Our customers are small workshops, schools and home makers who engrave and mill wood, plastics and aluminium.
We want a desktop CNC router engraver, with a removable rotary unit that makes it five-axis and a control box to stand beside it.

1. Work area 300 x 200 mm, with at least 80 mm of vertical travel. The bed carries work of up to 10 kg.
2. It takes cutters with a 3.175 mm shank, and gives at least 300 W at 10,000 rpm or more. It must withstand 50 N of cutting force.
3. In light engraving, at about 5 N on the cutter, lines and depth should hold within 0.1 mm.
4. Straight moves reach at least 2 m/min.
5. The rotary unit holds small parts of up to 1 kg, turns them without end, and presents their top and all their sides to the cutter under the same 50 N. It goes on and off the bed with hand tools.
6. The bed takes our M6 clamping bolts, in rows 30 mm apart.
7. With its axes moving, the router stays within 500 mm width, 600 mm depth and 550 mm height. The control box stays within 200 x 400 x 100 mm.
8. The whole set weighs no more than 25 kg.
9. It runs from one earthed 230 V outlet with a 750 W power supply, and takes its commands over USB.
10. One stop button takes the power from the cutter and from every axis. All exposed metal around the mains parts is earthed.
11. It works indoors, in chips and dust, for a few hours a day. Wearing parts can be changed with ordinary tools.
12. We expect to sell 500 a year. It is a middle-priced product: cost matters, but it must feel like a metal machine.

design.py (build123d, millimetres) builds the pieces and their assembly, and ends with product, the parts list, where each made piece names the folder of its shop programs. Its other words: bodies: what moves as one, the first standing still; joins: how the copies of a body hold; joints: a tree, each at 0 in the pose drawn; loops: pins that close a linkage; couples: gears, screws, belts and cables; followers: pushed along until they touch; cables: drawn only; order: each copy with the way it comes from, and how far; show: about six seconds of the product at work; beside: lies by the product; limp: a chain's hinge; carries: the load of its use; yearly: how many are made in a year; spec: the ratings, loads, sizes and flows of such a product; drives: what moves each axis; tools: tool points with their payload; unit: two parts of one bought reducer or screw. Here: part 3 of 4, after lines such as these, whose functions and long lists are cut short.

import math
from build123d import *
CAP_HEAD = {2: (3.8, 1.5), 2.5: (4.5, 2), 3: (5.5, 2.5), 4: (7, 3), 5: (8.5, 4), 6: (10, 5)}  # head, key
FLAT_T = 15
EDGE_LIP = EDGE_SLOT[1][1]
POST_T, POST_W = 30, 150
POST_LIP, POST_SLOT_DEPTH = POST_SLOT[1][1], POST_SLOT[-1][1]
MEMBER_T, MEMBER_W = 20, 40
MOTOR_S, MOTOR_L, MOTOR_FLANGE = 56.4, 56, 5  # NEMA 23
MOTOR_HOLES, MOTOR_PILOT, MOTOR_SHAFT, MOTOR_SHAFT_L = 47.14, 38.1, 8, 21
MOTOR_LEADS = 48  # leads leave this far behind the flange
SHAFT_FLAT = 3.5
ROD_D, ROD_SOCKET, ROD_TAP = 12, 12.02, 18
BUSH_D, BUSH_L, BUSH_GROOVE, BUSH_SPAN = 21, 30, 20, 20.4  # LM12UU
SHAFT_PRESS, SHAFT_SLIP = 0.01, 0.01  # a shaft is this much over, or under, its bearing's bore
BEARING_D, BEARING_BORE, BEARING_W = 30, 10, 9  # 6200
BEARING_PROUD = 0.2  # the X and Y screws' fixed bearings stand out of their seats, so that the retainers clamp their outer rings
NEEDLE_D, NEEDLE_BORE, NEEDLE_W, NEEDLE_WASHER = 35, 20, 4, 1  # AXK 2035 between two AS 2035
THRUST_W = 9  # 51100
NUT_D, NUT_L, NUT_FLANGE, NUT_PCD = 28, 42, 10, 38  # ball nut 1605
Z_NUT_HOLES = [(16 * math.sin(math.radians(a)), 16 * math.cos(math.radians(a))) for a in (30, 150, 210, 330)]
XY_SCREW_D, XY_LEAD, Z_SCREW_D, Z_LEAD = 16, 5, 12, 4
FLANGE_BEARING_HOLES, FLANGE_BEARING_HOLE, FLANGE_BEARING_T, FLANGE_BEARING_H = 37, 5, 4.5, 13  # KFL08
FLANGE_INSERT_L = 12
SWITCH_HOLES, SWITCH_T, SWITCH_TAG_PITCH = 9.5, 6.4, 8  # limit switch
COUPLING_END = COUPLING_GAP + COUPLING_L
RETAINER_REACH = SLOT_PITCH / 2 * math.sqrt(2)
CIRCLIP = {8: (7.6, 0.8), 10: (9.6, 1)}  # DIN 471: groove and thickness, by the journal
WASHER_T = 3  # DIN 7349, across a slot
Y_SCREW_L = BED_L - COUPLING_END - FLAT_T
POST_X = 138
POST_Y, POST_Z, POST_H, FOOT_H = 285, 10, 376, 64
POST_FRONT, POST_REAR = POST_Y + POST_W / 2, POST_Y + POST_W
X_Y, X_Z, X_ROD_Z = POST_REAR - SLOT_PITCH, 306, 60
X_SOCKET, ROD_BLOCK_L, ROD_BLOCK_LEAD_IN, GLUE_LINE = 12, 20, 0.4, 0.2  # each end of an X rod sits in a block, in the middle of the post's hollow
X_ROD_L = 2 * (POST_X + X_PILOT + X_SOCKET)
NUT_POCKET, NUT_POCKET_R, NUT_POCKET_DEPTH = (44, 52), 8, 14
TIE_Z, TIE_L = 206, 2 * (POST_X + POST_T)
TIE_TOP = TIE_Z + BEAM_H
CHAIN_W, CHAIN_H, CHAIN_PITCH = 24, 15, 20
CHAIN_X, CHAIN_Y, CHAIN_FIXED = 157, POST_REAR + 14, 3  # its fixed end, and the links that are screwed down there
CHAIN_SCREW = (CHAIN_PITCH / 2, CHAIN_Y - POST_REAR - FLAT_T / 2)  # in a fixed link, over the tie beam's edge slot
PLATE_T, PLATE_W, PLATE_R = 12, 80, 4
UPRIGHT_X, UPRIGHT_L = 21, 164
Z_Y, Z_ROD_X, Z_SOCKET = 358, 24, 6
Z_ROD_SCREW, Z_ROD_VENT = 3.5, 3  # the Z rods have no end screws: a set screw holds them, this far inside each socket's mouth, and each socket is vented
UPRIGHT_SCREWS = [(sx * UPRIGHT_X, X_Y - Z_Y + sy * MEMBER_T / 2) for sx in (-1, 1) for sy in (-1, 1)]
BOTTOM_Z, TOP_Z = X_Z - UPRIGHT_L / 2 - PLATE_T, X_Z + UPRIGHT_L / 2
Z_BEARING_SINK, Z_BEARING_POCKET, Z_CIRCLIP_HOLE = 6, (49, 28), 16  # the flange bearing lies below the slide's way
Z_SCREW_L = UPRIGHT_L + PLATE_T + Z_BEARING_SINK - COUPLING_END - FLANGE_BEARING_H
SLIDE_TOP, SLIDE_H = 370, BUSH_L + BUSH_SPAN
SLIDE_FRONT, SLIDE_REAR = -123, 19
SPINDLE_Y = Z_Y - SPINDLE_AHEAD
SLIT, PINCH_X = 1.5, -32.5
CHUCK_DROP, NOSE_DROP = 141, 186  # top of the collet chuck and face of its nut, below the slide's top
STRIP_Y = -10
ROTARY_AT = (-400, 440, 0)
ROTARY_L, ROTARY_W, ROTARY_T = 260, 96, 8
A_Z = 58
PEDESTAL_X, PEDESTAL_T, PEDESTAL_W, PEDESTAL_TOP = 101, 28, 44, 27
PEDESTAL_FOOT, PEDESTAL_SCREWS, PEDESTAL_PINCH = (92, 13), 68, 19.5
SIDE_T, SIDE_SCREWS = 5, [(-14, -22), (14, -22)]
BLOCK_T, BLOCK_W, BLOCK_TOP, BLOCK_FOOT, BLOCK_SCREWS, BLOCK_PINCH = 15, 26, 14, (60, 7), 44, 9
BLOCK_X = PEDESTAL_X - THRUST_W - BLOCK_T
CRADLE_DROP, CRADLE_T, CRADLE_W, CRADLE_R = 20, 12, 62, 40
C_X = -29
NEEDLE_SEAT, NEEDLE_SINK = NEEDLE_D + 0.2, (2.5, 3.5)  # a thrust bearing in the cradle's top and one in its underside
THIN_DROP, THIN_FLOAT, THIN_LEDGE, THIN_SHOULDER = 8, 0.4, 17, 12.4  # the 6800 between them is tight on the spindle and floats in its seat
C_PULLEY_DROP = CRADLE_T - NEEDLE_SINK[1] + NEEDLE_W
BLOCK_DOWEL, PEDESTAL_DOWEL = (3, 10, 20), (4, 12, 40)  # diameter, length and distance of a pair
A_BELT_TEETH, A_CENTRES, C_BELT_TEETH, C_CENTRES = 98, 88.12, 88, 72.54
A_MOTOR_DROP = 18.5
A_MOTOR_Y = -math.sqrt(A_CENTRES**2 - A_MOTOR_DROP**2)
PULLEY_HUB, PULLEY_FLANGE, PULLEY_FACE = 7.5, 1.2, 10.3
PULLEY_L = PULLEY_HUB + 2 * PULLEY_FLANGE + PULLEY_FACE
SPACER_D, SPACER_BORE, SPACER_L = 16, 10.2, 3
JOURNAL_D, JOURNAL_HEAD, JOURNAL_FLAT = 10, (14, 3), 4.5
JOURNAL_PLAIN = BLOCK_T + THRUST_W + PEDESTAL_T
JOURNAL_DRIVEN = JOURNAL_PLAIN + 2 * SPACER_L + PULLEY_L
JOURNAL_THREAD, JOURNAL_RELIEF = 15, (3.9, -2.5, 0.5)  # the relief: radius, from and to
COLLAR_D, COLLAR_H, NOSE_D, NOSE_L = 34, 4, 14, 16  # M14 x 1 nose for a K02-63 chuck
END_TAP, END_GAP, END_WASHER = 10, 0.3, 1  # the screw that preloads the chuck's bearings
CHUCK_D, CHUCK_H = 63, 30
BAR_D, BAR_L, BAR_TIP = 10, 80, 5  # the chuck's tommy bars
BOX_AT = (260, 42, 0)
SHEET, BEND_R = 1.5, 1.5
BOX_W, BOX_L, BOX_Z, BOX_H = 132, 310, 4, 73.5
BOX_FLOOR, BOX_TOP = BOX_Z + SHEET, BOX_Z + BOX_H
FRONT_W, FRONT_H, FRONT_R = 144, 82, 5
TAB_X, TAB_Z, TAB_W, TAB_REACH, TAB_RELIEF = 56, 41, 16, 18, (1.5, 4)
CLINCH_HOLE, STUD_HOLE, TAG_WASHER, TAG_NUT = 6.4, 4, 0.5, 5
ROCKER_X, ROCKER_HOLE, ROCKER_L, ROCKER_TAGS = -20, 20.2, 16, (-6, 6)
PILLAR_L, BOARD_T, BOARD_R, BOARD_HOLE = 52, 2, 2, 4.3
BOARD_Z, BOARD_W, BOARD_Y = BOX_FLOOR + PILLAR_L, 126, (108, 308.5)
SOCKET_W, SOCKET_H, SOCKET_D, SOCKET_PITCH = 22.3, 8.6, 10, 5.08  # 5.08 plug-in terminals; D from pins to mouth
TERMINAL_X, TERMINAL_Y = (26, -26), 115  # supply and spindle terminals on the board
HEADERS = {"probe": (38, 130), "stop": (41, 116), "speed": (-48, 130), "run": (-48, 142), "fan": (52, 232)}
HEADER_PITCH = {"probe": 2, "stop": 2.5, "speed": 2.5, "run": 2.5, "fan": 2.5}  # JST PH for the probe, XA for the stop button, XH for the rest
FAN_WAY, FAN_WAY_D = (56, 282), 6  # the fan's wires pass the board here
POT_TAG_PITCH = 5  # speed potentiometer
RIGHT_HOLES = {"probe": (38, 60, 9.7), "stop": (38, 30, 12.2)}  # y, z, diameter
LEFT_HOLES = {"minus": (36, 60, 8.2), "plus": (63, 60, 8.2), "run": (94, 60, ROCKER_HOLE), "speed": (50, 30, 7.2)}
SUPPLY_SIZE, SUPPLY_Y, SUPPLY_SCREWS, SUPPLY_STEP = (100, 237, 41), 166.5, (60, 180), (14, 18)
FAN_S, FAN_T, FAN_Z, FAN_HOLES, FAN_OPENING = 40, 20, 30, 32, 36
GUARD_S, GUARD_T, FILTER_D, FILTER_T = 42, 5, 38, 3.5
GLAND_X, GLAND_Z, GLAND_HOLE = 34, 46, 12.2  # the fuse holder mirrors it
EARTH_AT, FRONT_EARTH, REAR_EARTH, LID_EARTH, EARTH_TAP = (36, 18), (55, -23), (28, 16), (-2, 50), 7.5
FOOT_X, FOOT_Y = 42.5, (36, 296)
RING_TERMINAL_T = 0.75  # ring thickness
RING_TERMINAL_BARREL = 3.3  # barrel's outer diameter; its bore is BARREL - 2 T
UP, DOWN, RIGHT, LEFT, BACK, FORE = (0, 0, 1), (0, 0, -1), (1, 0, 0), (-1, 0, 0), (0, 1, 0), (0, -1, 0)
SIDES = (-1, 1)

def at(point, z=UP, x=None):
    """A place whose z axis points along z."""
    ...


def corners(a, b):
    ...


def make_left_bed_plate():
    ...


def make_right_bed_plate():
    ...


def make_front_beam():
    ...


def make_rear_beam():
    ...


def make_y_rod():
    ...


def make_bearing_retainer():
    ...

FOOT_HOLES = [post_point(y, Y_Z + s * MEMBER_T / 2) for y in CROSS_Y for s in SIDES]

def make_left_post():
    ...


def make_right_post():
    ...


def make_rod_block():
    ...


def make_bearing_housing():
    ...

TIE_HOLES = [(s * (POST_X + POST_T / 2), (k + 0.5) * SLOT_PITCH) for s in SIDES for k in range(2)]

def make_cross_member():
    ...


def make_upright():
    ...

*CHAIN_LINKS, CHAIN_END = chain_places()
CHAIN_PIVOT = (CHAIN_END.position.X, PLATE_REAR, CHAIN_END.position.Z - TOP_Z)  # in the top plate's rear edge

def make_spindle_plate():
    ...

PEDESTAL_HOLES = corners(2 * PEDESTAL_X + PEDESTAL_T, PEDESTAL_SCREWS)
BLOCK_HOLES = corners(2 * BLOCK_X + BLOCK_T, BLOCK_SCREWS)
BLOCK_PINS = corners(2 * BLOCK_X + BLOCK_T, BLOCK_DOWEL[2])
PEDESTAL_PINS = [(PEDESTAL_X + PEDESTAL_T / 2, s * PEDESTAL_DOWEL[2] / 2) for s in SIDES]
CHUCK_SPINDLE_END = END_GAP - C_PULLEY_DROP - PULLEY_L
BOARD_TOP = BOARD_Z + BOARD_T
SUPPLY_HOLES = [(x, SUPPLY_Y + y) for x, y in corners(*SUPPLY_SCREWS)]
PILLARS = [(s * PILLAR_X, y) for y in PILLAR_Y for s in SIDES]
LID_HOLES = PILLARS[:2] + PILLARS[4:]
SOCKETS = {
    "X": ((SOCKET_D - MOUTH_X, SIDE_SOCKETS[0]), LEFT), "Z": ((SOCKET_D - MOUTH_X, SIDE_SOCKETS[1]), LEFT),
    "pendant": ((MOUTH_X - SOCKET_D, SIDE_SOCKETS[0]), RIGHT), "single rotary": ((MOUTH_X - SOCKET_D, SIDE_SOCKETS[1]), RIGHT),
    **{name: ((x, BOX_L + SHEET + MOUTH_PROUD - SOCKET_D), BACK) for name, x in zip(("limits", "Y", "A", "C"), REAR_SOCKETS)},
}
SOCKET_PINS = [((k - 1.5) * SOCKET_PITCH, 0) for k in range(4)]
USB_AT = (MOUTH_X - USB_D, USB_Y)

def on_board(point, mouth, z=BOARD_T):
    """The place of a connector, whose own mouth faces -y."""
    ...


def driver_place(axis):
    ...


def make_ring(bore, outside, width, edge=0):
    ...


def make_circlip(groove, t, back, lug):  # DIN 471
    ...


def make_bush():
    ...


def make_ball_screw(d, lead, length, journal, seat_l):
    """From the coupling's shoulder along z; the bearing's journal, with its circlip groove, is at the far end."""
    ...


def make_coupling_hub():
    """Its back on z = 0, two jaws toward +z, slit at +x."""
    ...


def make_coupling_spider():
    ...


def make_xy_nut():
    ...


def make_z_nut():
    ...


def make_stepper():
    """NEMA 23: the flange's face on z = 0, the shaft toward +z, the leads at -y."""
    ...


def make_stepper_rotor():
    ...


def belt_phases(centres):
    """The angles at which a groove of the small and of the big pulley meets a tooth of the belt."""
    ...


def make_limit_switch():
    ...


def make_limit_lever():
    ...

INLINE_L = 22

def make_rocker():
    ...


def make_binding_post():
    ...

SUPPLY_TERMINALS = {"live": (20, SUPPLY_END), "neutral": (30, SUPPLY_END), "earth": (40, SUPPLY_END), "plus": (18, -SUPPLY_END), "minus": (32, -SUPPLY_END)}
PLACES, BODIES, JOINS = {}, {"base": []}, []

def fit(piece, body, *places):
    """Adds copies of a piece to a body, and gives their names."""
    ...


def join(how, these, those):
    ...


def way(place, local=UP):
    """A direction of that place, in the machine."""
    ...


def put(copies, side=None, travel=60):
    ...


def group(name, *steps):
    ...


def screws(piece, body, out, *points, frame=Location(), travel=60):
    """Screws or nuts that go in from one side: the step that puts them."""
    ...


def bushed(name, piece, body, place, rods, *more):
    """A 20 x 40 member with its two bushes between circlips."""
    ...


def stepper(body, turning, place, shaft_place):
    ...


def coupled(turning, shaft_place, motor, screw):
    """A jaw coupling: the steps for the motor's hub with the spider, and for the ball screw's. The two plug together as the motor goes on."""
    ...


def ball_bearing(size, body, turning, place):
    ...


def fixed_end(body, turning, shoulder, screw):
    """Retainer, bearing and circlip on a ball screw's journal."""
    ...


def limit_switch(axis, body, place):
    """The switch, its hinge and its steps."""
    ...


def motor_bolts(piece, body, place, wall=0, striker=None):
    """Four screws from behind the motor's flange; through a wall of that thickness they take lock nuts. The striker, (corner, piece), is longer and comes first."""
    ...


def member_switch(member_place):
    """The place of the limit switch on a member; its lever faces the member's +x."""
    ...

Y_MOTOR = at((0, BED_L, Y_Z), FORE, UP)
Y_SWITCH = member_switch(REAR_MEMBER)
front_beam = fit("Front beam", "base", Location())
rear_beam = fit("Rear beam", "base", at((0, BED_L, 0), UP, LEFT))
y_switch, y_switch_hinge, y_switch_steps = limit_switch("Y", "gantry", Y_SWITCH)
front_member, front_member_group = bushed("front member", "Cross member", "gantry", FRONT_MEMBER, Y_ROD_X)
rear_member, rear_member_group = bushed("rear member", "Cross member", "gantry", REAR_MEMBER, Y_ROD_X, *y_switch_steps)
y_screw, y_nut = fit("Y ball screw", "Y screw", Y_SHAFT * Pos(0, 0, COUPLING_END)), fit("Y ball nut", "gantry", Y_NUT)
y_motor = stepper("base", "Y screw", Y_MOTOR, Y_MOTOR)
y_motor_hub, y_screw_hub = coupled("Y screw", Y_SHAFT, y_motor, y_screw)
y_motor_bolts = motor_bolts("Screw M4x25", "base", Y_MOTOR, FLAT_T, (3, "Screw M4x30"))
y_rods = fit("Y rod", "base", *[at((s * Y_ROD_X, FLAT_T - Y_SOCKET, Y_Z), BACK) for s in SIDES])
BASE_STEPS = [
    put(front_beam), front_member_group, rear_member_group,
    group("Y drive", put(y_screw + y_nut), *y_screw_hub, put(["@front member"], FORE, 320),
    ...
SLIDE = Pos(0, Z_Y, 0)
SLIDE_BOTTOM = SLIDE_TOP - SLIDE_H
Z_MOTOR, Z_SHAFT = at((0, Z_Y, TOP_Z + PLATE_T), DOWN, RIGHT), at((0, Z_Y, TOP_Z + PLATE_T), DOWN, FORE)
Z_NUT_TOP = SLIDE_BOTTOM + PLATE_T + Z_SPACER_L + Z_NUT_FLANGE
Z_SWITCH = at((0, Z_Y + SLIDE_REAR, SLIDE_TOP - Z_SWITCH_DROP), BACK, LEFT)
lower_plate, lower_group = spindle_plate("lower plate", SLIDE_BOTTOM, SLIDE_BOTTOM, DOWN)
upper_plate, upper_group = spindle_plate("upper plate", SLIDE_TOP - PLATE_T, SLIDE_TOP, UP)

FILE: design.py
z_screw, z_nut = fit("Z ball screw", "Z screw", Z_SHAFT * Pos(0, 0, COUPLING_END)), fit("Z ball nut", "slide", at((0, Z_Y, Z_NUT_TOP), DOWN, BACK))
z_motor = stepper("carriage", "Z screw", Z_MOTOR, Z_SHAFT)
z_motor_hub, z_screw_hub = coupled("Z screw", Z_SHAFT, z_motor, z_screw)
z_switch, z_switch_hinge, z_switch_steps = limit_switch("Z", "slide", Z_SWITCH)
SLIDE_STEPS = [
    lower_group, upper_group,
    group("slide", put(["@lower plate"]), screws("Nut spacer", "slide", UP, *[(x, y, SLIDE_BOTTOM + PLATE_T) for x, y in Z_NUT_HOLES], frame=SLIDE),
          put(z_screw + z_nut, UP, 130), screws("Screw M3x30", "slide", UP, *[(x, y, Z_NUT_TOP) for x, y in Z_NUT_HOLES], frame=SLIDE),
          *z_screw_hub, put(["@upper plate"], UP, 60), *z_switch_steps),
]

# X carriage
X_MOTOR = at((POST_X + POST_T, X_Y, X_Z), LEFT, FORE)
X_NUT = at((-UPRIGHT_X - MEMBER_T / 2 - NUT_FLANGE, X_Y, X_Z), RIGHT)
X_SHOULDER = at((-POST_X - NUT_POCKET_DEPTH, X_Y, X_Z), LEFT, (0, 1, 1))
LEFT_UPRIGHT, RIGHT_UPRIGHT = at((-UPRIGHT_X, X_Y, X_Z), DOWN, LEFT), Pos(UPRIGHT_X, X_Y, X_Z)
X_SWITCH = member_switch(RIGHT_UPRIGHT)
Z_BEARING = at((0, Z_Y, BOTTOM_Z + PLATE_T - Z_BEARING_SINK), UP, BACK)
Z_INSERT = Z_BEARING * Rot(0, 0, 225)
STRIP = at((PLATE_W / 2, Z_Y + STRIP_Y, TOP_Z + PLATE_T / 2), RIGHT, UP)
left_post, right_post = [fit(name, "gantry", Pos(s * (POST_X + POST_T / 2), POST_FRONT, POST_Z)) for name, s in (("Left post", -1), ("Right post", 1))]
x_switch, x_switch_hinge, x_switch_steps = limit_switch("X", "carriage", X_SWITCH)
left_upright, left_upright_group = bushed("left upright", "Upright", "carriage", LEFT_UPRIGHT, X_ROD_Z)
right_upright, right_upright_group = bushed("right upright", "Upright", "carriage", RIGHT_UPRIGHT, X_ROD_Z, *x_switch_steps)
x_screw, x_nut = fit("X ball screw", "X screw", X_MOTOR * Pos(0, 0, COUPLING_END)), fit("X ball nut", "carriage", X_NUT)
x_motor = stepper("gantry", "X screw", X_MOTOR, X_MOTOR)
x_motor_hub, x_screw_hub = coupled("X screw", X_MOTOR, x_motor, x_screw)
x_housing = fit("Bearing housing", "gantry", at(X_SHOULDER.position, LEFT) * Pos(0, 0, BEARING_PROUD))
x_retainer, x_bearing, x_circlip = fixed_end("gantry", "X screw", X_SHOULDER, x_screw)
x_motor_bolts = motor_bolts("Screw M4x40", "gantry", X_MOTOR, POST_T, (0, "Screw M4x45"))
bottom_plate = fit("Bottom plate", "carriage", SLIDE * Pos(0, 0, BOTTOM_Z))
top_plate = fit("Top plate", "carriage", SLIDE * Pos(0, 0, TOP_Z))
z_rods = fit("Z rod", "carriage", *[Pos(s * Z_ROD_X, Z_Y, BOTTOM_Z + PLATE_T - Z_SOCKET) for s in SIDES])
z_circlip = fit("Z circlip", "Z screw", Z_INSERT * at((0, 0, FLANGE_BEARING_H - FLANGE_INSERT_L), DOWN))  # it takes the thrust of a plunge
join("snap", z_circlip, z_screw)

def z_rod_screws(z):
    """The steps for the set screws that hold the Z rods in one plate."""
    return [screws("Set screw M4x5", "carriage", (s, 0, 0), (s * (Z_ROD_X + ROD_D / 2 + 5), Z_Y, z)) for s in SIDES]


CARRIAGE_STEPS = [
    left_upright_group, right_upright_group, group("Z motor", put(z_motor), *z_motor_hub),
    group("carriage", put(bottom_plate),
          put(fit("Flange bearing housing", "carriage", Z_BEARING) + fit("Flange bearing insert", "Z screw", Z_INSERT), UP, 20),
          screws("Screw M4x10", "carriage", UP, *[(s * FLANGE_BEARING_HOLES / 2, 0, FLANGE_BEARING_T) for s in SIDES], frame=Z_BEARING),
          put(["@left upright"], UP, 30), put(["@right upright"], RIGHT, 30),
          screws("Screw M6x22", "carriage", DOWN, *[(x, y, BOTTOM_Z) for x, y in UPRIGHT_SCREWS], frame=SLIDE),
          put(z_rods, UP, 30), *z_rod_screws(BOTTOM_Z + PLATE_T - Z_ROD_SCREW), put(["@slide"], UP, 180), put(z_circlip, DOWN, 20),
          screws("Set screw M3x3", "Z screw", RIGHT, (MOTOR_SHAFT / 2 + 3, 0, FLANGE_BEARING_H - 2.2), frame=Z_INSERT),
          put(top_plate, UP, 30), screws("Screw M6x22", "carriage", UP, *[(x, y, TOP_Z + PLATE_T) for x, y in UPRIGHT_SCREWS], frame=SLIDE),
          *z_rod_screws(TOP_Z + Z_ROD_SCREW),
          put(["@Z motor"], UP, 40), *motor_bolts("Screw M4x16", "carriage", Z_MOTOR),
          put(x_screw + x_nut, LEFT, 200), screws("Screw M5x30", "carriage", DOWN, *[(s * NUT_PCD / 2, 0, 0) for s in SIDES], frame=X_NUT), *x_screw_hub,
          x_retainer, x_bearing, x_circlip, put(x_housing, LEFT, 30)),
]


# Gantry
def blocked(name, post_copy, s):
    """A post with its two rod blocks. They slide down its hollow and are bonded with epoxy, each held by a 12 mm gauge pin through the post's bore and a screw."""
    blocks = fit("Rod block", "gantry", *[at((s * (POST_X + POST_T / 2), X_Y, X_Z + k * X_ROD_Z), UP, (-s, 0, 0)) for k in SIDES])
    join("glue", blocks, post_copy)
    return [group(name, put(post_copy), put(blocks, UP, POST_Z + POST_H - X_Z + X_ROD_Z + ROD_BLOCK_L)), put([f"@{name}"], (s, 0, 0), 40)]


def post_screws(s):
    """The steps for the foot's screws with their washers, and for the rods' screws."""
    out, x = (s, 0, 0), s * (POST_X + POST_T)
    feet = [(POST_FRONT + y, POST_Z + z) for y, z in FOOT_HOLES]
    return ([screws("Washer M6", "gantry", out, *[(x, y, z) for y, z in feet]), screws("Screw M6x45", "gantry", out, *[(x + s * WASHER_T, y, z) for y, z in feet])],
            screws("Screw M6x20", "gantry", out, *[(x, X_Y, X_Z + k * X_ROD_Z) for k in SIDES]))


def chain_anchor(name, place):
    """A fixed link takes its screw and nut on the bench, and slides with them into the tie beam's slot."""
    top = (*CHAIN_SCREW, CHAIN_H / 2)
    return [group(name, put(fit("Chain anchor", "gantry", place)), screws("Screw M4x20", "gantry", UP, top, frame=place),
                  put(fit("Slot nut M4", "gantry", place * Pos(top) * Pos(0, 0, -CHAIN_H - EDGE_LIP)), DOWN, 15)),
            put([f"@{name}"], RIGHT, 90)]


ROLLING = CHAIN_LINKS[CHAIN_FIXED:]
LINK_BODIES = [f"link {k + 1}" for k in range(len(ROLLING))]
chain = fit("Chain link", "gantry", CHAIN_LINKS[1])
for link_body, link_place in zip(LINK_BODIES, ROLLING):
    chain += fit("Chain end" if link_place is ROLLING[-1] else "Chain link", link_body, link_place)
(left_foot, left_rod_screws), (right_foot, right_rod_screws) = post_screws(-1), post_screws(1)
SPINDLE = Pos(0, SPINDLE_Y, SLIDE_TOP)
COLLET = at((0, SPINDLE_Y, SLIDE_TOP - CHUCK_DROP), UP, FORE)
spindle = fit("Spindle motor", "slide", SPINDLE) + fit("Spindle rotor", "spindle", SPINDLE * Rot(0, 0, -90)) + fit("Spindle fan cap", "slide", SPINDLE)
collet_nut = fit("Collet nut", "spindle", COLLET)
join("clamp", lower_plate + upper_plate, spindle[:1])
GANTRY_STEPS = [
    *blocked("left post", left_post, -1), *left_foot, put(["@carriage"], RIGHT, 40),
    screws("Screw M4x10", "gantry", UP, *[(s * RETAINER_REACH, 0, POST_T - POST_SLOT_DEPTH - NUT_POCKET_DEPTH) for s in SIDES], frame=X_SHOULDER),
    put(fit("X rod", "gantry", *[at((-X_ROD_L / 2, X_Y, X_Z + s * X_ROD_Z), RIGHT) for s in SIDES]), RIGHT, X_ROD_L), left_rod_screws,
    *blocked("right post", right_post, 1), *right_foot, right_rod_screws,
    group("tie beam", put(fit("Tie beam", "gantry", Pos(0, POST_REAR, TIE_Z))),  # its nuts are started on the bench, and slide down the posts' slots with it
          screws("Screw M6x22", "gantry", BACK, *[(x, POST_REAR + FLAT_T, TIE_Z + z) for x, z in TIE_HOLES]),
          put(fit("Hammer nut M6", "gantry", *[at((x, POST_REAR - POST_LIP, TIE_Z + z), BACK, UP) for x, z in TIE_HOLES]), FORE, 15)),
    put(["@tie beam"], UP, POST_Z + POST_H - TIE_Z),
    group("X motor", put(x_motor), *x_motor_hub), put(["@X motor"], RIGHT, 50), *x_motor_bolts,
    *chain_anchor("inner anchor", CHAIN_LINKS[CHAIN_FIXED - 1]), *chain_anchor("outer anchor", CHAIN_LINKS[0]),
    *[{"put": [link], "in_place": "opened"} for link in chain],  # each link's cheeks spring over the pins of the one before
    screws("Shoulder screw", "carriage", BACK, CHAIN_PIVOT, frame=SLIDE * Pos(0, 0, TOP_Z)),
    put(fit("Terminal strip", "carriage", STRIP), RIGHT, 20), screws("Pan screw M3x8", "carriage", UP, (0, 0, 3), frame=STRIP),
    put(spindle, UP, 170),
    screws("Screw M5x55", "slide", FORE, *[(PINCH_X, Z_Y + SLIDE_FRONT, z) for z in (SLIDE_BOTTOM + PLATE_T / 2, SLIDE_TOP - PLATE_T / 2)]),
    put(fit("Collet chuck", "spindle", COLLET), DOWN, 20), screws("Set screw M4x4", "spindle", RIGHT, (SHAFT_FLAT + 4, 0, -6), frame=COLLET),
    put(fit("Collet", "spindle", COLLET) + collet_nut, DOWN, 25),
]

# Rotary unit
ROTARY = Pos(ROTARY_AT)
CRADLE_TOP = A_Z - CRADLE_DROP
SIDE_X = PEDESTAL_X + PEDESTAL_T
BELT_MID = PULLEY_HUB + PULLEY_FLANGE + PULLEY_FACE / 2


def across(x):
    """The place of a piece that stands across the tilt axis."""
    return ROTARY * at((x, 0, A_Z), RIGHT, BACK)


def pulley(big, body, place):
    """A pulley, and the step for its set screw."""
    piece, grub, top = ("Big pulley", "Set screw M5x10", JOURNAL_FLAT + 10) if big else ("Small pulley", "Set screw M4x5", SHAFT_FLAT + 5)
    return fit(piece, body, place), screws(grub, body, RIGHT, (top, 0, PULLEY_HUB / 2), frame=place)


def belt_on(belt):
    return {"put": belt, "in_place": "wound"}  # an endless belt, slipped over the flanges while its motor is still loose


A_MOTOR = ROTARY * at((SIDE_X, A_MOTOR_Y, A_Z - A_MOTOR_DROP), RIGHT, DOWN)
A_BELT = ROTARY * at((SIDE_X + 2 * SPACER_L + BELT_MID, A_MOTOR_Y, A_Z - A_MOTOR_DROP), RIGHT, (0, -A_MOTOR_Y, A_MOTOR_DROP))
A_SMALL, A_BIG = [A_BELT * Pos(x, 0, -BELT_MID) * Rot(0, 0, 72 + phase) for x, phase in zip((0, A_CENTRES), belt_phases(A_CENTRES))]
C_MOTOR = ROTARY * at((C_X + C_CENTRES, 0, CRADLE_TOP), DOWN, LEFT)
C_BELT_DROP = C_PULLEY_DROP + PULLEY_L - BELT_MID
C_BELT = C_MOTOR * Pos(0, 0, C_BELT_DROP)
C_SMALL = C_BELT * Pos(0, 0, -BELT_MID) * Rot(0, 0, belt_phases(C_CENTRES)[0])
C_BIG = C_BELT * Pos(C_CENTRES, 0, BELT_MID) * Rot(0, 0, 270 + belt_phases(C_CENTRES)[1]) * Rot(180, 0, 0)
CHUCK = ROTARY * Pos(C_X, 0, CRADLE_TOP + COLLAR_H)

cradle = fit("Cradle", "cradle", ROTARY * Pos(0, 0, CRADLE_TOP - CRADLE_T))
blocks = fit("Cradle block", "cradle", across(-BLOCK_X - BLOCK_T), across(BLOCK_X))
idle_journal = fit("Idle journal", "cradle", ROTARY * at((-BLOCK_X, 0, A_Z), LEFT))
drive_journal = fit("Drive journal", "cradle", A_BIG * Pos(0, 0, -JOURNAL_PLAIN - 2 * SPACER_L))
pedestals = fit("Idle pedestal", "base", across(-SIDE_X)) + fit("Drive pedestal", "base", across(PEDESTAL_X))
a_bearings = [ball_bearing(6200, "base", "cradle", ROTARY * at((s * (SIDE_X - BEARING_W), 0, A_Z), (s, 0, 0))) for s in SIDES]
thrusts = [fit("Thrust bearing race", "base", ROTARY * at((s * PEDESTAL_X, 0, A_Z), (-s, 0, 0)))
           + fit("Thrust bearing washer", "cradle", ROTARY * at((s * (PEDESTAL_X - THRUST_W), 0, A_Z), (s, 0, 0))) for s in SIDES]
c_bearing = ball_bearing(6800, "cradle", "chuck", ROTARY * Pos(C_X, 0, CRADLE_TOP - THIN_DROP + THIN_FLOAT))
# The end screw draws collar and pulley onto the two needle bearings, which take the chuck's tilt on a circle of 27
needles = [fit("Needle bearing race", "cradle", place) + fit("Needle bearing washer", "chuck", place * Pos(0, 0, NEEDLE_W - NEEDLE_WASHER))
           for place in (ROTARY * at((C_X, 0, CRADLE_TOP - NEEDLE_SINK[0])), ROTARY * at((C_X, 0, CRADLE_TOP - CRADLE_T + NEEDLE_SINK[1]), DOWN))]
chuck_spindle = fit("Chuck spindle", "chuck", C_BIG * Pos(0, 0, END_GAP - CHUCK_SPINDLE_END))
block_pins = fit("Dowel 3x10", "cradle", *[ROTARY * Pos(x, y, CRADLE_TOP - BLOCK_DOWEL[1] / 2) for x, y in BLOCK_PINS])
pedestal_pins = fit("Dowel 4x12", "base", *[ROTARY * Pos(x, y, ROTARY_T - PEDESTAL_DOWEL[1] / 2) for x, y in PEDESTAL_PINS])
a_motor = stepper("base", "A motor", A_MOTOR, A_SMALL * Pos(0, 0, -2 * SPACER_L))
c_motor = stepper("cradle", "C motor", C_MOTOR, C_SMALL * Pos(0, 0, BELT_MID - C_BELT_DROP))
(a_small, a_small_grub), (a_big, a_big_grub) = pulley(False, "A motor", A_SMALL), pulley(True, "cradle", A_BIG)
(c_small, c_small_grub), (c_big, c_big_grub) = pulley(False, "C motor", C_SMALL), pulley(True, "chuck", C_BIG)
a_belt, c_belt = fit("Tilt belt", "base", A_BELT), fit("Chuck belt", "cradle", C_BELT)
chuck = (fit("Chuck body", "chuck", CHUCK) + fit("Chuck scroll", "chuck", CHUCK)
         + fit("Chuck jaw", "chuck", *[CHUCK * Pos(0, 0, CHUCK_H) * Rot(0, 0, 45 + 90 * k) for k in range(4)]))
rotary_base = fit("Rotary base", "base", ROTARY)
end_screw = screws("Button screw M5x10", "chuck", DOWN, (0, 0, -END_WASHER), frame=C_BIG)
join("glue", end_screw["put"], chuck_spindle)  # thread-locker keeps the preload as it is set
join("clamp", blocks, idle_journal + drive_journal)
join("clamp", pedestals, [rings[0] for rings in a_bearings])
join("press", c_bearing[1:], chuck_spindle)
join("press", block_pins, cradle)
join("press", pedestal_pins, rotary_base)
BOLTS_BESIDE = [(-66 + 17 * k, -160, CAP_HEAD[6][0] / 2) for k in range(4)]
bolts_beside = screws("Screw M6x18", "base", BACK, *BOLTS_BESIDE, frame=ROTARY)
nuts_beside = screws("Square nut M6", "base", FORE, *[(x, y - 9, z) for x, y, z in BOLTS_BESIDE], frame=ROTARY, travel=15)
bars = fit("Tommy bar", "base", *[ROTARY * Pos(x, y, BAR_D / 2) * Rot(0, 0, -28) * at((0, 0, 0), BACK) for x, y in ((-150, -184), (-122, -173))])
ROTARY_STEPS = [
    group("C motor", put(c_motor), put(c_small, DOWN, 30), c_small_grub),
    group("A motor", put(a_motor), put(a_small, RIGHT, 30), a_small_grub),
    group("chuck spindle", put(chuck_spindle), put(c_bearing, DOWN, 40)),
    group("cradle", put(cradle), put(block_pins, UP, 15), put(blocks, UP, 20),
          screws("Bright screw M4x16", "cradle", UP, *[(x, y, CRADLE_TOP + BLOCK_FOOT[1]) for x, y in BLOCK_HOLES], frame=ROTARY),
          put(idle_journal, RIGHT, JOURNAL_PLAIN + JOURNAL_THREAD + 1), put(drive_journal, LEFT, JOURNAL_DRIVEN + JOURNAL_THREAD + 1),
          screws("Screw M4x20", "cradle", FORE, *[(s * (BLOCK_X + BLOCK_T / 2), 4 - BLOCK_W / 2, A_Z + BLOCK_PINCH) for s in SIDES], frame=ROTARY),
          put(needles[0], UP, 20), put(["@chuck spindle"], UP, 50), put(needles[1], DOWN, 40), put(c_big, DOWN, 30),
          screws("Washer M5", "chuck", DOWN, (0, 0, 0), frame=C_BIG), end_screw, c_big_grub,
          put(["@C motor"], UP, 40), belt_on(c_belt), *motor_bolts("Screw M4x25", "cradle", C_MOTOR, CRADLE_T), put(chuck, UP, 20),
          *[put(copies, (s, 0, 0), 90) for k, s in enumerate(SIDES) for copies in (thrusts[k], pedestals[k:k + 1], a_bearings[k])],
          screws("Screw M5x35", "base", FORE, *[(s * (PEDESTAL_X + PEDESTAL_T / 2), 5 - PEDESTAL_W / 2, A_Z + PEDESTAL_PINCH) for s in SIDES], frame=ROTARY)),
    group("rotary unit", put(rotary_base), put(pedestal_pins, UP, 15), put(["@cradle"], UP, 40),
          screws("Bright screw M6x20", "base", UP, *[(x, y, ROTARY_T + PEDESTAL_FOOT[1]) for x, y in PEDESTAL_HOLES], frame=ROTARY),
          screws("Lock nut M10", "cradle", LEFT, (-SIDE_X, 0, A_Z), frame=ROTARY),
          put(fit("Side plate", "base", across(SIDE_X)), RIGHT, 60), screws("Screw M5x12", "base", UP, *[(x, y, SIDE_T) for x, y in SIDE_SCREWS], frame=across(SIDE_X)),
          *[put(fit("Spacer", "cradle", across(SIDE_X + k * SPACER_L)), RIGHT, 50) for k in range(2)], put(a_big, RIGHT, 50),
          screws("Lock nut M10", "cradle", UP, (0, 0, PULLEY_L), frame=A_BIG), a_big_grub,
          put(["@A motor"], LEFT, 28), belt_on(a_belt), *motor_bolts("Screw M4x16", "base", A_MOTOR, SIDE_T)),
    put(["@rotary unit"], UP, 30), bolts_beside, nuts_beside, put(bars, UP, 20),
]

# Control box
BOX = Pos(BOX_AT)
BOARD = BOX * Pos(0, 0, BOARD_Z)
SUPPLY = BOX * Pos(0, SUPPLY_Y, BOX_FLOOR)
FAN, GUARD = BOX * at((0, BOX_L, FAN_Z), FORE), BOX * at((0, BOX_L + SHEET, FAN_Z), BACK)
GLAND, FUSE = [BOX * at((s * GLAND_X, BOX_L + SHEET, GLAND_Z), BACK) for s in (1, -1)]
POWER_SWITCH = BOX * at((ROCKER_X, -PLATE_T, FRONT_H / 2), FORE)
EARTH, PLATE_EARTH = BOX * Pos(*EARTH_AT, BOX_FLOOR), BOX * at((FRONT_EARTH[0], 0, FRONT_H / 2 + FRONT_EARTH[1]), BACK, DOWN)
PANEL_EARTH = BOX * at((REAR_EARTH[0], BOX_L, REAR_EARTH[1]), FORE, DOWN)
LID_STUD = BOX * at((*LID_EARTH, BOX_TOP + SHEET), DOWN, RIGHT)
CORD_EARTH, BOND_EARTH, LID_TAG = EARTH * Rot(0, 0, -35), EARTH * at((0, 0, TAG_WASHER + RING_TERMINAL_T + TAG_NUT), UP, BACK), LID_STUD * Pos(0, 0, SHEET)
PANEL = {name: BOX * at((s * BOX_W / 2, y, z), (s, 0, 0), (0, s, 0)) for s, holes in ((1, RIGHT_HOLES), (-1, LEFT_HOLES)) for name, (y, z, _) in holes.items()}
PLUGS = {name: BOARD * on_board(*SOCKETS[name]) * Pos(0, -SOCKET_D, 0) for name in ("X", "Z", "limits", "Y", "A", "C")}
TERMINALS = [BOARD * on_board((x, TERMINAL_Y), FORE) for x in TERMINAL_X]
USB_PLUGS = [Location((263, 80, BOX_TOP + SHEET), (0, 0, 20)), Location((292, 272, BOX_TOP + SHEET), (0, 0, 130))]
MAINS_PLUG = Location((232, 415, 0), (0, 0, 0))
INLINE = {"X": at((198, 428, 191), FORE), "Z": at((181, 446, 113), FORE),
          "A": ROTARY * Location((58, -140, 0), (0, 0, -90)), "C": ROTARY * Location((190, -10, 0), (0, 0, 180))}


def panel_part(pieces, place, nut):
    """A part that goes through a wall from outside and takes a nut inside."""
    parts = [name for piece in pieces for name in fit(piece, "base", place)]
    return [put(parts, way(place), 40), put(fit(nut, "base", place * at((0, 0, -SHEET), DOWN)), way(place, DOWN), 35)]


def earth_tag(place, nut=True):
    """A ring tag on a toothed washer, on metal that is masked from the powder; under its own lock nut, or else under a second washer."""
    tag = [name for piece in ("Earth tag", "Earth tag sleeve") for name in fit(piece, "base", place * at((0, 0, TAG_WASHER), UP, BACK))]
    return [put(fit("Toothed washer", "base", place), way(place), 20), put(tag, way(place), 20),
            screws("Lock nut M4" if nut else "Toothed washer", "base", UP, (0, 0, TAG_WASHER + RING_TERMINAL_T), frame=place)]


tray, lid = fit("Box tray", "base", BOX), fit("Box lid", "base", BOX * Pos(0, 0, BOX_TOP))
lid_stud = fit("Clinch stud M4", "base", LID_STUD)
front_plate = fit("Box front plate", "base", BOX * at((0, 0, FRONT_H / 2), FORE))
clinch_nuts = [fit("Clinch nut M5", "base", *[BOX * at((s * TAB_X, y, TAB_Z), inward) for s in SIDES]) for y, inward in ((SHEET, BACK), (BOX_L - SHEET, FORE))]
feet = fit("Rubber foot", "base", *[BOX * Pos(s * FOOT_X, y, BOX_Z) for y in FOOT_Y for s in SIDES])
board = fit("Control board", "base", BOARD)
sockets = fit("Socket", "base", *[BOARD * on_board(*place) for place in SOCKETS.values()])
board_parts = sockets + fit("Board terminal", "base", *TERMINALS) + fit("USB socket", "base", BOARD * on_board(USB_AT, RIGHT))
sinks = fit("Heat sink", "base", *[BOARD * at(driver_place(axis).position - Vector(0, 0, BOARD_T), DOWN) for axis in "XZYAC"])
plugs = fit("Plug", "base", *PLUGS.values())
power_switch = fit("Power switch", "base", POWER_SWITCH) + fit("Power rocker", "base", POWER_SWITCH)
receptacles = fit("Receptacle", "base", *[POWER_SWITCH * Pos(x, 0, -ROCKER_L) for x in ROCKER_TAGS])
run_switch = fit("Spindle switch", "base", PANEL["run"]) + fit("Spindle rocker", "base", PANEL["run"])
pot, knob = fit("Speed potentiometer", "base", PANEL["speed"]), fit("Speed knob", "base", PANEL["speed"])
usb_plugs = fit("USB plug A", "base", USB_PLUGS[0]) + fit("USB plug B", "base", USB_PLUGS[1])
lead_ends = (fit("Lead plug", "gantry", INLINE["X"], INLINE["Z"]) + fit("Lead plug", "base", INLINE["A"], INLINE["C"])
             + fit("Mains plug", "base", MAINS_PLUG))
join("press", clinch_nuts[0] + clinch_nuts[1], tray)
join("press", lid_stud, lid)
join("glue", feet, tray)  # self-adhesive
join("solder", board_parts, board)
join("glue", sinks, board)  # self-adhesive
join("press", receptacles, power_switch[:1])
join("press", plugs, [sockets[list(SOCKETS).index(name)] for name in PLUGS])  # their spring contacts hold them, and they pull out by hand
join("snap", [power_switch[0], run_switch[0]], front_plate + tray)
join("press", knob, pot)
join("rests", usb_plugs, lid)
BOX_STEPS = [
    group("board", put(board), put(board_parts, UP, 10), put(sinks, DOWN, 10)),
    group("front plate", put(front_plate), put(power_switch, FORE, 30), put(receptacles, BACK, 10), *earth_tag(PLATE_EARTH, False),
          screws("Pan screw M4x8", "base", UP, (0, 0, 2 * TAG_WASHER + RING_TERMINAL_T), frame=PLATE_EARTH)),
    group("lid", put(lid), put(lid_stud, UP, 15), *earth_tag(LID_TAG)),
    group("rear panel", put(fit("Box rear panel", "base", BOX * at((0, BOX_L + SHEET, 0), FORE))),
          screws("Pan screw M4x12", "base", DOWN, (0, 0, -SHEET), frame=PANEL_EARTH), *earth_tag(PANEL_EARTH),
          *panel_part(["Cord gland"], GLAND, "Gland nut"), *panel_part(["Fuse holder"], FUSE, "Panel nut M12"), put(fit("Fan", "base", FAN), FORE, 30),
          put(fit("Filter guard", "base", GUARD) + fit("Filter pad", "base", GUARD), BACK, 10),
          screws("Pan screw M3x30", "base", UP, *[(x, y, GUARD_T) for x, y in corners(FAN_HOLES, FAN_HOLES)], frame=GUARD),
          screws("Nut M3", "base", UP, *[(x, y, FAN_T) for x, y in corners(FAN_HOLES, FAN_HOLES)], frame=FAN)),
    group("control box", put(tray), put(clinch_nuts[0], BACK, 10), put(clinch_nuts[1], FORE, 10), put(feet, DOWN, 10),
          *panel_part(["Probe socket"], PANEL["probe"], "Panel nut 3/8"), *panel_part(["Stop switch", "Stop button"], PANEL["stop"], "Panel nut M12"),
          *panel_part(["Black terminal", "Terminal stud"], PANEL["minus"], "Panel nut M8"),
          *panel_part(["Red terminal", "Terminal stud"], PANEL["plus"], "Panel nut M8"),
          put(pot, RIGHT, 20), put(fit("Panel nut M7", "base", PANEL["speed"]), LEFT, 20), put(knob, LEFT, 20),
          screws("Pan screw M4x16", "base", DOWN, (0, 0, -SHEET), frame=EARTH), *earth_tag(CORD_EARTH), *earth_tag(BOND_EARTH),
          put(fit("Power supply", "base", SUPPLY), UP, 80), screws("Pan screw M4x6", "base", DOWN, *[(x, y, BOX_Z) for x, y in SUPPLY_HOLES], frame=BOX), put(run_switch, LEFT, 30),
          put(fit("Pillar 52", "base", *[BOX * Pos(x, y, BOX_FLOOR) for x, y in PILLARS]), UP, 80),
          screws("Pan screw M4x8", "base", DOWN, *[(x, y, BOX_Z) for x, y in PILLARS], frame=BOX),
          put(["@board"], UP, 40), screws("Pan screw M4x8", "base", UP, *[(x, y, BOARD_TOP) for x, y in PILLARS[2:4]], frame=BOX),
          screws("Pillar 18", "base", UP, *[(x, y, BOARD_TOP) for x, y in PILLARS[4:]], frame=BOX),
          screws("Pillar 20", "base", UP, *[(x, y, BOARD_Z) for x, y in PILLARS[:2]], frame=BOX),
          put(["@rear panel"], BACK, 50), screws("Screw M5x8", "base", BACK, *[(s * TAB_X, BOX_L + SHEET, TAB_Z) for s in SIDES], frame=BOX),
          put(["@front plate"], FORE, 30), screws("Screw M5x16", "base", FORE, *[(s * TAB_X, -PLATE_T, TAB_Z) for s in SIDES], frame=BOX),
          put(["@lid"], UP, 20), screws("Pan screw M4x8", "base", UP, *[(x, y, BOX_TOP + SHEET) for x, y in LID_HOLES], frame=BOX),
          put(plugs[:2], LEFT, 12), put(plugs[2:], BACK, 12)),
    put(["@control box"], RIGHT, 60), put(usb_plugs, UP, 20), put(lead_ends[:2], BACK, 30), put(lead_ends[2:], UP, 20),
]


# ---------------------------------------------------------------- cables

SIGNAL_D, CORE_D, MAINS_D, POWER_D, LEAD_D, USB_LEAD_D, CORD_D = 1.2, 1.5, 2.2, 2.4, 3.5, 4, 6  # mains 0.75 mm2, 48 V 1.5 mm2

# Colour and place in the bunch of A1, A2, B2 and B1, in the order of a plug's poles
PHASES = {"#c81e22": (-0.8, 0.8, -0.8), "#1f8a3c": (0.8, -0.8, -0.8), "#2146a8": (-0.8, -0.8, 0.8), "#e8c11c": (0.8, 0.8, 0.8)}
LIMIT_POLES = ("X", "Y", "Z", "ground")
RED, BROWN, BLUE, EARTH_WIRE = "#c81e22", "#6b3f22", "#2146a8", "#9dbb2c"


def run(body, *points, frame=Location()):
    """Points of a cable's way that move with one body."""
    return [(body, (frame * Pos(point)).position) for point in points]


def coil(centre, start, quarter, turns, rise):
    """Spare length, wound in a hank."""
    angles = [k * math.pi / 3 for k in range(round(6 * turns) + 1)]
    return [Vector(centre) + Vector(start) * math.cos(a) + Vector(quarter) * math.sin(a) + Vector(rise) * (a / math.tau) for a in angles]


def cable(d, colour, path):
    through = []
    for k, (body, point) in enumerate(path):
        near = [p for b, p in path[max(k - 1, 0):k + 2] if b == body]
        heading = sum(((b - a).normalized() for a, b in zip(near, near[1:])), Vector()).normalized()
        through.append([body, [round(c, 1) for c in point], [round(c, 2) for c in heading]])
    return {"d": d, "finish": f"{colour} plastic", "through": through}


def shifted(path, *by):
    return [(body, point + Vector(by)) for body, point in path]


def abreast(path, side):
    """The way of one signal wire beside its partner."""
    return shifted(path, 0.4 * side, 0.4 * side, 0.4 * side)


def motor_leads(body, motor, *runs, poles):
    """A stepper's four leads, each to its own pole."""
    start = run(body, (0, 1 - MOTOR_S / 2, -MOTOR_LEADS), (0, -4 - MOTOR_S / 2, -MOTOR_LEADS), frame=motor)
    return [cable(CORE_D, colour, shifted(sum(runs, start), *aside) + pole) for (colour, aside), pole in zip(PHASES.items(), poles)]


def into_lead_plug(body, name):
    """A wire's last two points, for each pole."""
    return [run(body, (x, 6, 5), (x, 0, 5), frame=INLINE[name]) for x, _ in SOCKET_PINS]


def into_box(name):
    return [run("base", (x, -16, 5), (x, -10, 5), frame=PLUGS[name]) for x, _ in SOCKET_PINS]


def limit_wires(axis, body, switch, turn, path):
    """From a switch's common tag to the plug's ground, and from its normally closed tag to its axis's pole; turn is the side to which they leave the switch."""
    poles = dict(zip(LIMIT_POLES, into_box("limits")))
    return [cable(SIGNAL_D, "black", run(body, *[(s * SWITCH_TAG_PITCH + turn * x, -y, SWITCH_T / 2) for x, y in ((0, 6.4), (0, 11), (6, 16))], frame=switch) + abreast(path, s) + poles[pole])
            for s, pole in zip(SIDES, ("ground", axis))]


def extension(body, name, *runs):
    """The four-core lead from a motor's plug to the box."""
    return cable(LEAD_D, "black", sum(runs, run(body, (0, -INLINE_L, 5), (0, -INLINE_L - 6, 5), frame=INLINE[name])) + run("base", (0, -10, 5), frame=PLUGS[name]))


def in_box(*points):
    return run("base", *points, frame=BOX)


def wire(colour, *points, d=MAINS_D):
    """A power wire inside the box."""
    return cable(d, colour, in_box(*points))


def in_part(place, *points):
    """Points of a part, in the box's coordinates."""
    return [tuple((place * Pos(point)).position - BOX.position) for point in points]


def supply_terminal(name):
    """A wire's last two points, down onto the supply's screw."""
    x, y = SUPPLY_TERMINALS[name]
    return [(x, SUPPLY_Y + y, BOX_FLOOR + SUPPLY_STEP[1] + z) for z in (9, 3)]


def into_tag(place):
    return in_part(place, *[(0, y, TAG_WASHER + RING_TERMINAL_BARREL / 2) for y in (23, 11)])


def onto_tag(place, x, root):
    """A wire's last two points, onto a switch's tag."""
    return in_part(place, *[(x, 0, -root - z) for z in (16, 5)])


def board_terminal(k, side):
    return [(TERMINAL_X[k] + side * SOCKET_PITCH / 2, TERMINAL_Y - y, BOARD_TOP + 4) for y in (12, 4.9)]


def header(name, side):
    """A wire's first two points, on a header's pin; side counts half pitches from the middle."""
    x, y = HEADERS[name]
    return [(x + side * HEADER_PITCH[name] / 2, y, BOARD_TOP + z) for z in (0, 6)]


def through_chain(side, lift):
    """From above the carriage to the rear of the right post, in one lane of the chain."""
    lane = [run(body, (0.75 * CHAIN_PITCH, side, lift), (0.25 * CHAIN_PITCH, side, lift), frame=place) for body, place in zip(["gantry"] * CHAIN_FIXED + LINK_BODIES, CHAIN_LINKS)]
    y, z = CHAIN_Y - side, TIE_TOP + CHAIN_H / 2 + lift
    return sum(lane[::-1], run("carriage", (56, y - 5, 412), (48, y, CHAIN_END.position.Z + 2 - lift), (36, y, CHAIN_END.position.Z - lift))) + run(
        "gantry", (168, y, z), (182 + lift / 2, y, 255), (183, y, 200))


POST_DROP = run("gantry", (180, 461, 125), (180, 460, 100), (181, 451, 80))
SPINDLE_BOW = run("slide", (34, 284, 377), (46, 270, 389), (52, 266, 412), (53, 282, 428))  # slack for the Z stroke
TOP_PLATE_RUN = run("carriage", (47, 388, 403), (51, 424, 418))
LIMITS_IN = run("base", (188, 338, 32), (188, 326, 17), (188, 339, 5), (189, 376, 4), (197, 403, 10), (208, 405, 32), (219, 388, 58))  # slack for the Y stroke
BEHIND = run("base", (-150, 515, 2.5), (0, 520, 2.5), (150, 515, 2.5), (215, 498, 2.5))
CORD_END = (GLAND_X, BOX_L - 9, GLAND_Z)
POST_WAYS = {"plus": [(-34, -50, 7), (-8, -30, 6)], "minus": [(-30, -56, 7), (-4, -50, 7), (3, -32, 6)]}  # either side of the speed knob
PROBE_ENDS = ((0, 0, -12), (3.8, 0, -8))  # the socket's centre pin and its shell
OVER = BOX_FLOOR + SUPPLY_SIZE[2] + 1.8  # mains wires lie on the supply

CABLES = [
    # mains and 48 V
    cable(CORD_D, "black", run("base", (0, 36, 8), (0, 46, 8), frame=MAINS_PLUG)
          + run("base", (232, 502, 7), (208, 527, 7), (184, 503, 7), (203, 471, 7), (270, 452, 10), (318, 458, 4), (346, 441, 4), (343, 414, 10), (320, 409, 28), (299, 400, 42))
          + run("base", (0, 0, 28), (0, 0, 14), (0, 0, -10), frame=GLAND)),
    wire(EARTH_WIRE, CORD_END, (37, 294, 44), (46, 289, 37), (57, 283, 22), (62.5, 266, 10), (62.5, 240, 9), (62.5, 84, 9), (62, 62, 9), *into_tag(CORD_EARTH)),
    wire(EARTH_WIRE, *into_tag(BOND_EARTH)[::-1], (8, 25, 19), (16, 36, 36), (36, 48, 47), (43, 64, OVER), (44, 90, OVER), (44, 250, OVER), (43, 270, OVER), (41, 277, 42), *supply_terminal("earth")),
    wire(EARTH_WIRE, *supply_terminal("earth")[::-1], (42, 284, 33), (47, 292, 25), (50.5, 301, 18), *into_tag(PANEL_EARTH)),
    wire(EARTH_WIRE, *into_tag(BOND_EARTH)[::-1], (9, 11, 16), (17, 4, 18), *into_tag(PLATE_EARTH)),
    wire(EARTH_WIRE, *into_tag(PLATE_EARTH)[::-1], (22, 10, 26), (10, 26, 44), (0, 34, 56), (-8, 26, 62), (-5, 20, 70), *into_tag(LID_TAG)),
    wire(BROWN, CORD_END, (32, 294, GLAND_Z), (26, 284, 48), (10, 274, 50), (-14, 266, 50), (-28, 268, 49), (3 - GLAND_X, 276, GLAND_Z), (3 - GLAND_X, 280.5, GLAND_Z)),
    wire(BROWN, (-3 - GLAND_X, 280.5, GLAND_Z), (-3 - GLAND_X, 276, GLAND_Z), (-37, 268, OVER), (-37, 250, OVER), (-33, 90, OVER), (-30, 58, OVER), *onto_tag(POWER_SWITCH, ROCKER_TAGS[0], ROCKER_L)),
    wire(BROWN, *onto_tag(POWER_SWITCH, ROCKER_TAGS[1], ROCKER_L)[::-1], (-8, 58, OVER), (-4, 90, OVER), (14, 250, OVER), (18, 270, OVER), (20, 277, 42), *supply_terminal("live")),
    wire(BLUE, CORD_END, (33, 292, 45), (31, 282, 40), *supply_terminal("neutral")),
    *[wire(colour, *supply_terminal(name)[::-1], (SUPPLY_TERMINALS[name][0], 58, 50), (TERMINAL_X[0] + 4 * s, 78, 58), *board_terminal(0, s), d=POWER_D)
      for s, colour, name in ((-1, RED, "plus"), (1, "black", "minus"))],
    # spindle
    *[lead for s, colour, name in ((1, RED, "plus"), (-1, "black", "minus")) for lead in (
        wire(colour, *board_terminal(1, s)[::-1], (-27 + 3 * s, LEFT_HOLES[name][0] + 14, 61), (-44, *LEFT_HOLES[name][:2]), (-52, *LEFT_HOLES[name][:2]), d=POWER_D),
        cable(POWER_D, colour, shifted(run("slide", (22, 286.5, 375)) + SPINDLE_BOW, 0, 1.3 * s, 0) + run("carriage", *[(5.7 * s, y, 5) for y in (20, 8, -8, -16)], frame=STRIP)
              + shifted(TOP_PLATE_RUN, 0, 0, 2.4 * s) + through_chain(-5.8, 2.4 * s) + shifted(POST_DROP, 0, 3.3, 2.4 * s)
              + run("base", *[(186 + 1.3 * s, y, z) for y, z in ((320, 3), (300, 2), (200, 2), (170, 4))])
              + run("base", *POST_WAYS[name], (0, -10, 5), (0, -3, 5), frame=PANEL[name])))],
    # steppers
    *motor_leads("gantry", X_MOTOR, run("gantry", (208, 418, 250), (200, 436, 224), *coil((212, 440, 187), (-22, 0, 0), (0, 0, -24), 2.67, (0, 4, 0)),
                                        (205, 434, 216)), poles=into_lead_plug("gantry", "X")),
    *motor_leads("carriage", Z_MOTOR, run("carriage", (6, 404, 436), (26, 420, 428), (48, 432, 424)), through_chain(-1.5, 0),
                 run("gantry", (178, 450, 170), *coil((190, 446, 138), (-18, 0, 0), (0, 0, -22), 1.67, (0, 4, 0)), (184, 443, 145)), poles=into_lead_plug("gantry", "Z")),
    *motor_leads("base", Y_MOTOR, run("base", (55, 486, 18), (90, 492, 4), (180, 486, 3), (240, 462, 4), (254, 430, 14), (249, 398, 46)), poles=into_box("Y")),
    *motor_leads("base", A_MOTOR, run("base", (90, -132, 26), (125, -146, 5), *coil((150, -150, 3), (0, -16, 0), (22, 0, 0), 1.5, (0, 0, 3.5)), (100, -138, 6), frame=ROTARY),
                 poles=into_lead_plug("base", "A")),
    *motor_leads("cradle", C_MOTOR, run("cradle", (34, -42, 86), (12, -48, 84), frame=ROTARY),
                 run("base", (20, -72, 22), (46, -84, 14), (56, -112, 11), (76, -126, 3), (135, -128, 3), *coil((176, -100, 3), (4, -40, 0), (16, 0, 0), 2.17, (0, 0, 3.5)),
                     (191, -50, 7), frame=ROTARY), poles=into_lead_plug("base", "C")),
    extension("gantry", "X", run("gantry", (200, 428, 140), (197, 414, 108)), run("base", (180, 300, 78), (176, 266, 67), (178, 249, 64.5))),
    extension("gantry", "Z", run("gantry", (182, 446, 40)), run("base", (181, 356, 30), (177, 329, 54), (178, 312, 63.5))),
    extension("base", "A", run("base", (5, -146, 2.5), (12, -175, 2.5), (150, -190, 2.5), (212, -130, 2.5), (216, 40, 2.5), frame=ROTARY), BEHIND,
              run("base", (262, 465, 4), (272, 420, 22), (272.5, 388, 60), (272.5, 372, 64.5))),
    extension("base", "C", run("base", (198, 50, 2.5), frame=ROTARY), shifted(BEHIND, 0, 5, 0), run("base", (270, 468, 4), (286, 426, 24), (297.5, 392, 61), (297.5, 372, 64.5))),
    # limit switches, probe, speed knob, spindle switch, stop button and fan
    *limit_wires("Z", "slide", Z_SWITCH, -1, run("slide", (22, 379, 346), (32, 373, 346), (36.5, 358, 348), (39, 338, 350), (42, 312, 352), (46, 286, 362))
                 + shifted(SPINDLE_BOW[1:], 3, -3, 0) + run("carriage", (48, 330, 409), (46, 352, 408)) + shifted(TOP_PLATE_RUN, -3, 0, 4)
                 + through_chain(-1.5, -4) + shifted(POST_DROP, 0, -3, 2) + LIMITS_IN),
    *limit_wires("X", "carriage", X_SWITCH, 1, run("carriage", (0, 431, 300), (0, 431, 385), (4, 431, 406), (24, 431, 413), (47, 434, 418))
                 + through_chain(-1.5, 4) + shifted(POST_DROP, 0, -3, -2) + shifted(LIMITS_IN, 2.5, 0, 0)),
    *limit_wires("Y", "gantry", Y_SWITCH, 1,
                 run("gantry", (0, 334, 55), (72, 334, 54), (112, 336, 54), (128, 347, 57), (132, 375, 67), (133, 428, 69), (146, 448, 75), (168, 456, 76), (182, 445, 72), (186, 428, 66))
                 + shifted(LIMITS_IN, -2.5, 0, 0)),
    *[cable(SIGNAL_D, colour, in_box(*header("probe", s), (38 + s, 120, 73), (38 + s, 70, 66), (40 + s, 49 + s, 60), *in_part(PANEL["probe"], (x, y, z - 6), (x, y, z))))
      for s, colour, (x, y, z) in zip(SIDES, (RED, "black"), PROBE_ENDS)],
    *[cable(SIGNAL_D, colour, in_box(*header("speed", 2 * k), (-44 + 1.5 * k, 121, 73), (-38 + 1.5 * k, 100, 72), (-38 + 1.5 * k, 66, 54), (-39, 53 - k * POT_TAG_PITCH, 38),
                                     *in_part(PANEL["speed"], *[(k * POT_TAG_PITCH, 0, -z) for z in (22, 15.5)])))
      for k, colour in ((-1, RED), (0, BLUE), (1, "black"))],
    *[cable(SIGNAL_D, "black", in_box(*header("run", s), (-42 + 2 * s, 135, 74), (-33 + 2 * s, 116, 73), (-31 + 2 * s, 98 + 3 * s, 67), *onto_tag(PANEL["run"], x, ROCKER_L))) for s, x in zip(SIDES, ROCKER_TAGS[::-1])],
    *[cable(SIGNAL_D, RED, in_box(*header("stop", s), (42 + 2 * s, 106, 71), (42 + 2 * s, 66, 58), (34 + s, 44 + s, 48), (29 + s, 38 + 3 * s, 37), *onto_tag(PANEL["stop"], 3 * s, 17))) for s in SIDES],
    *[cable(SIGNAL_D, colour, in_box(*header("fan", s)) + abreast(in_box((52, 240, 72), (55, 272, 71), (*FAN_WAY, 64), (*FAN_WAY, 54), (50, 290, 48), (42, 297, 37), (27, 300, 36), (FAN_S / 2, 300, 36)), s))
      for s, colour in zip(SIDES, (RED, "black"))],
    cable(USB_LEAD_D, "black", run("base", (0, 30, 4), (0, 38, 4), frame=USB_PLUGS[0])
          + run("base", (244, 150, 81), (244, 197, 81), (224, 254, 81), (211, 280, 81), (223, 297, 81), (239, 280, 81), (243, 248, 84), (249, 200, 85), (256, 152, 81), (262, 124, 81),
                (277, 113, 81), (289, 131, 81), (278, 166, 82), (250, 203, 89), (232, 243, 86), (231, 266, 86), (246, 275, 86), (256, 254, 85), (246, 203, 93), (226, 178, 84),
                (228, 150, 81), (252, 132, 86), (274, 143, 86), (268, 175, 86), (254, 205, 86), (253, 230, 84)) + run("base", (0, 38, 5), (0, 30, 5), frame=USB_PLUGS[1])),
]

# ---------------------------------------------------------------- the product

CAP_SCREWS = ["Screw M2x10", "Screw M2.5x8", "Screw M3x30", "Screw M4x8", "Screw M4x10", "Screw M4x16", "Screw M4x20", "Screw M4x25", "Screw M4x30", "Screw M4x40", "Screw M4x45",
              "Screw M5x8", "Screw M5x12", "Screw M5x16", "Screw M5x30", "Screw M5x35", "Screw M6x18", "Screw M6x20", "Screw M6x22", "Screw M6x45"]


def copies(piece, shape):
    return [place * shape for place in PLACES[piece]]


if __name__ == "__main__":
    xy_nut, rocker, binding_post = make_xy_nut(), make_rocker(), make_binding_post()
    assembly = Compound(children=[
        *copies("Front beam", make_front_beam()),  # Front beam
        *copies("Rear beam", make_rear_beam()),  # Rear beam
        *copies("Cross member", make_cross_member()),  # Cross member
        *copies("Linear bush", make_bush()),  # Linear bush
        *copies("Bush circlip", make_circlip(BUSH_GROOVE, 1.2, 2.7, 4)),  # Bush circlip
        *copies("Limit switch", make_limit_switch()),  # Limit switch
        *copies("Limit lever", make_limit_lever()),  # Limit lever
        *copies("Y ball screw", make_ball_screw(XY_SCREW_D, XY_LEAD, Y_SCREW_L, BEARING_BORE + SHAFT_PRESS, BEARING_W)),  # Y ball screw
        *copies("Y ball nut", xy_nut),  # Y ball nut
        *copies("Stepper motor", make_stepper()),  # Stepper motor
        *copies("Stepper rotor", make_stepper_rotor()),  # Stepper rotor
        *copies("Coupling hub", make_coupling_hub()),  # Coupling hub
        *copies("Coupling spider", make_coupling_spider()),  # Coupling spider
        *copies("Y rod", make_y_rod()),  # Y rod
        *copies("Bearing retainer", make_bearing_retainer()),  # Bearing retainer
        *copies("Bearing 6200 outer ring", make_ring(17, BEARING_D, BEARING_W, 0.3)),  # Bearing 6200 outer ring
        *copies("Bearing 6200 inner ring", make_ring(BEARING_BORE, 16.4, BEARING_W)),  # Bearing 6200 inner ring
        *copies("Journal circlip", make_circlip(*CIRCLIP[BEARING_BORE], 1.8, 3.3)),  # Journal circlip
        *copies("Left bed plate", make_left_bed_plate()),  # Left bed plate
        *copies("Right bed plate", make_right_bed_plate()),  # Right bed plate
        *copies("Spindle plate", make_spindle_plate()),  # Spindle plate
        *copies("Z ball screw", make_ball_screw(Z_SCREW_D, Z_LEAD, Z_SCREW_L, MOTOR_SHAFT, FLANGE_INSERT_L)),  # Z ball screw
        *copies("Z ball nut", make_z_nut()),  # Z ball nut
        *copies("Left post", make_left_post()),  # Left post
        *copies("Right post", make_right_post()),  # Right post
        *copies("Rod block", make_rod_block()),  # Rod block
        *copies("Bearing housing", make_bearing_housing()),  # Bearing housing
        *copies("Upright", make_upright()),  # Upright
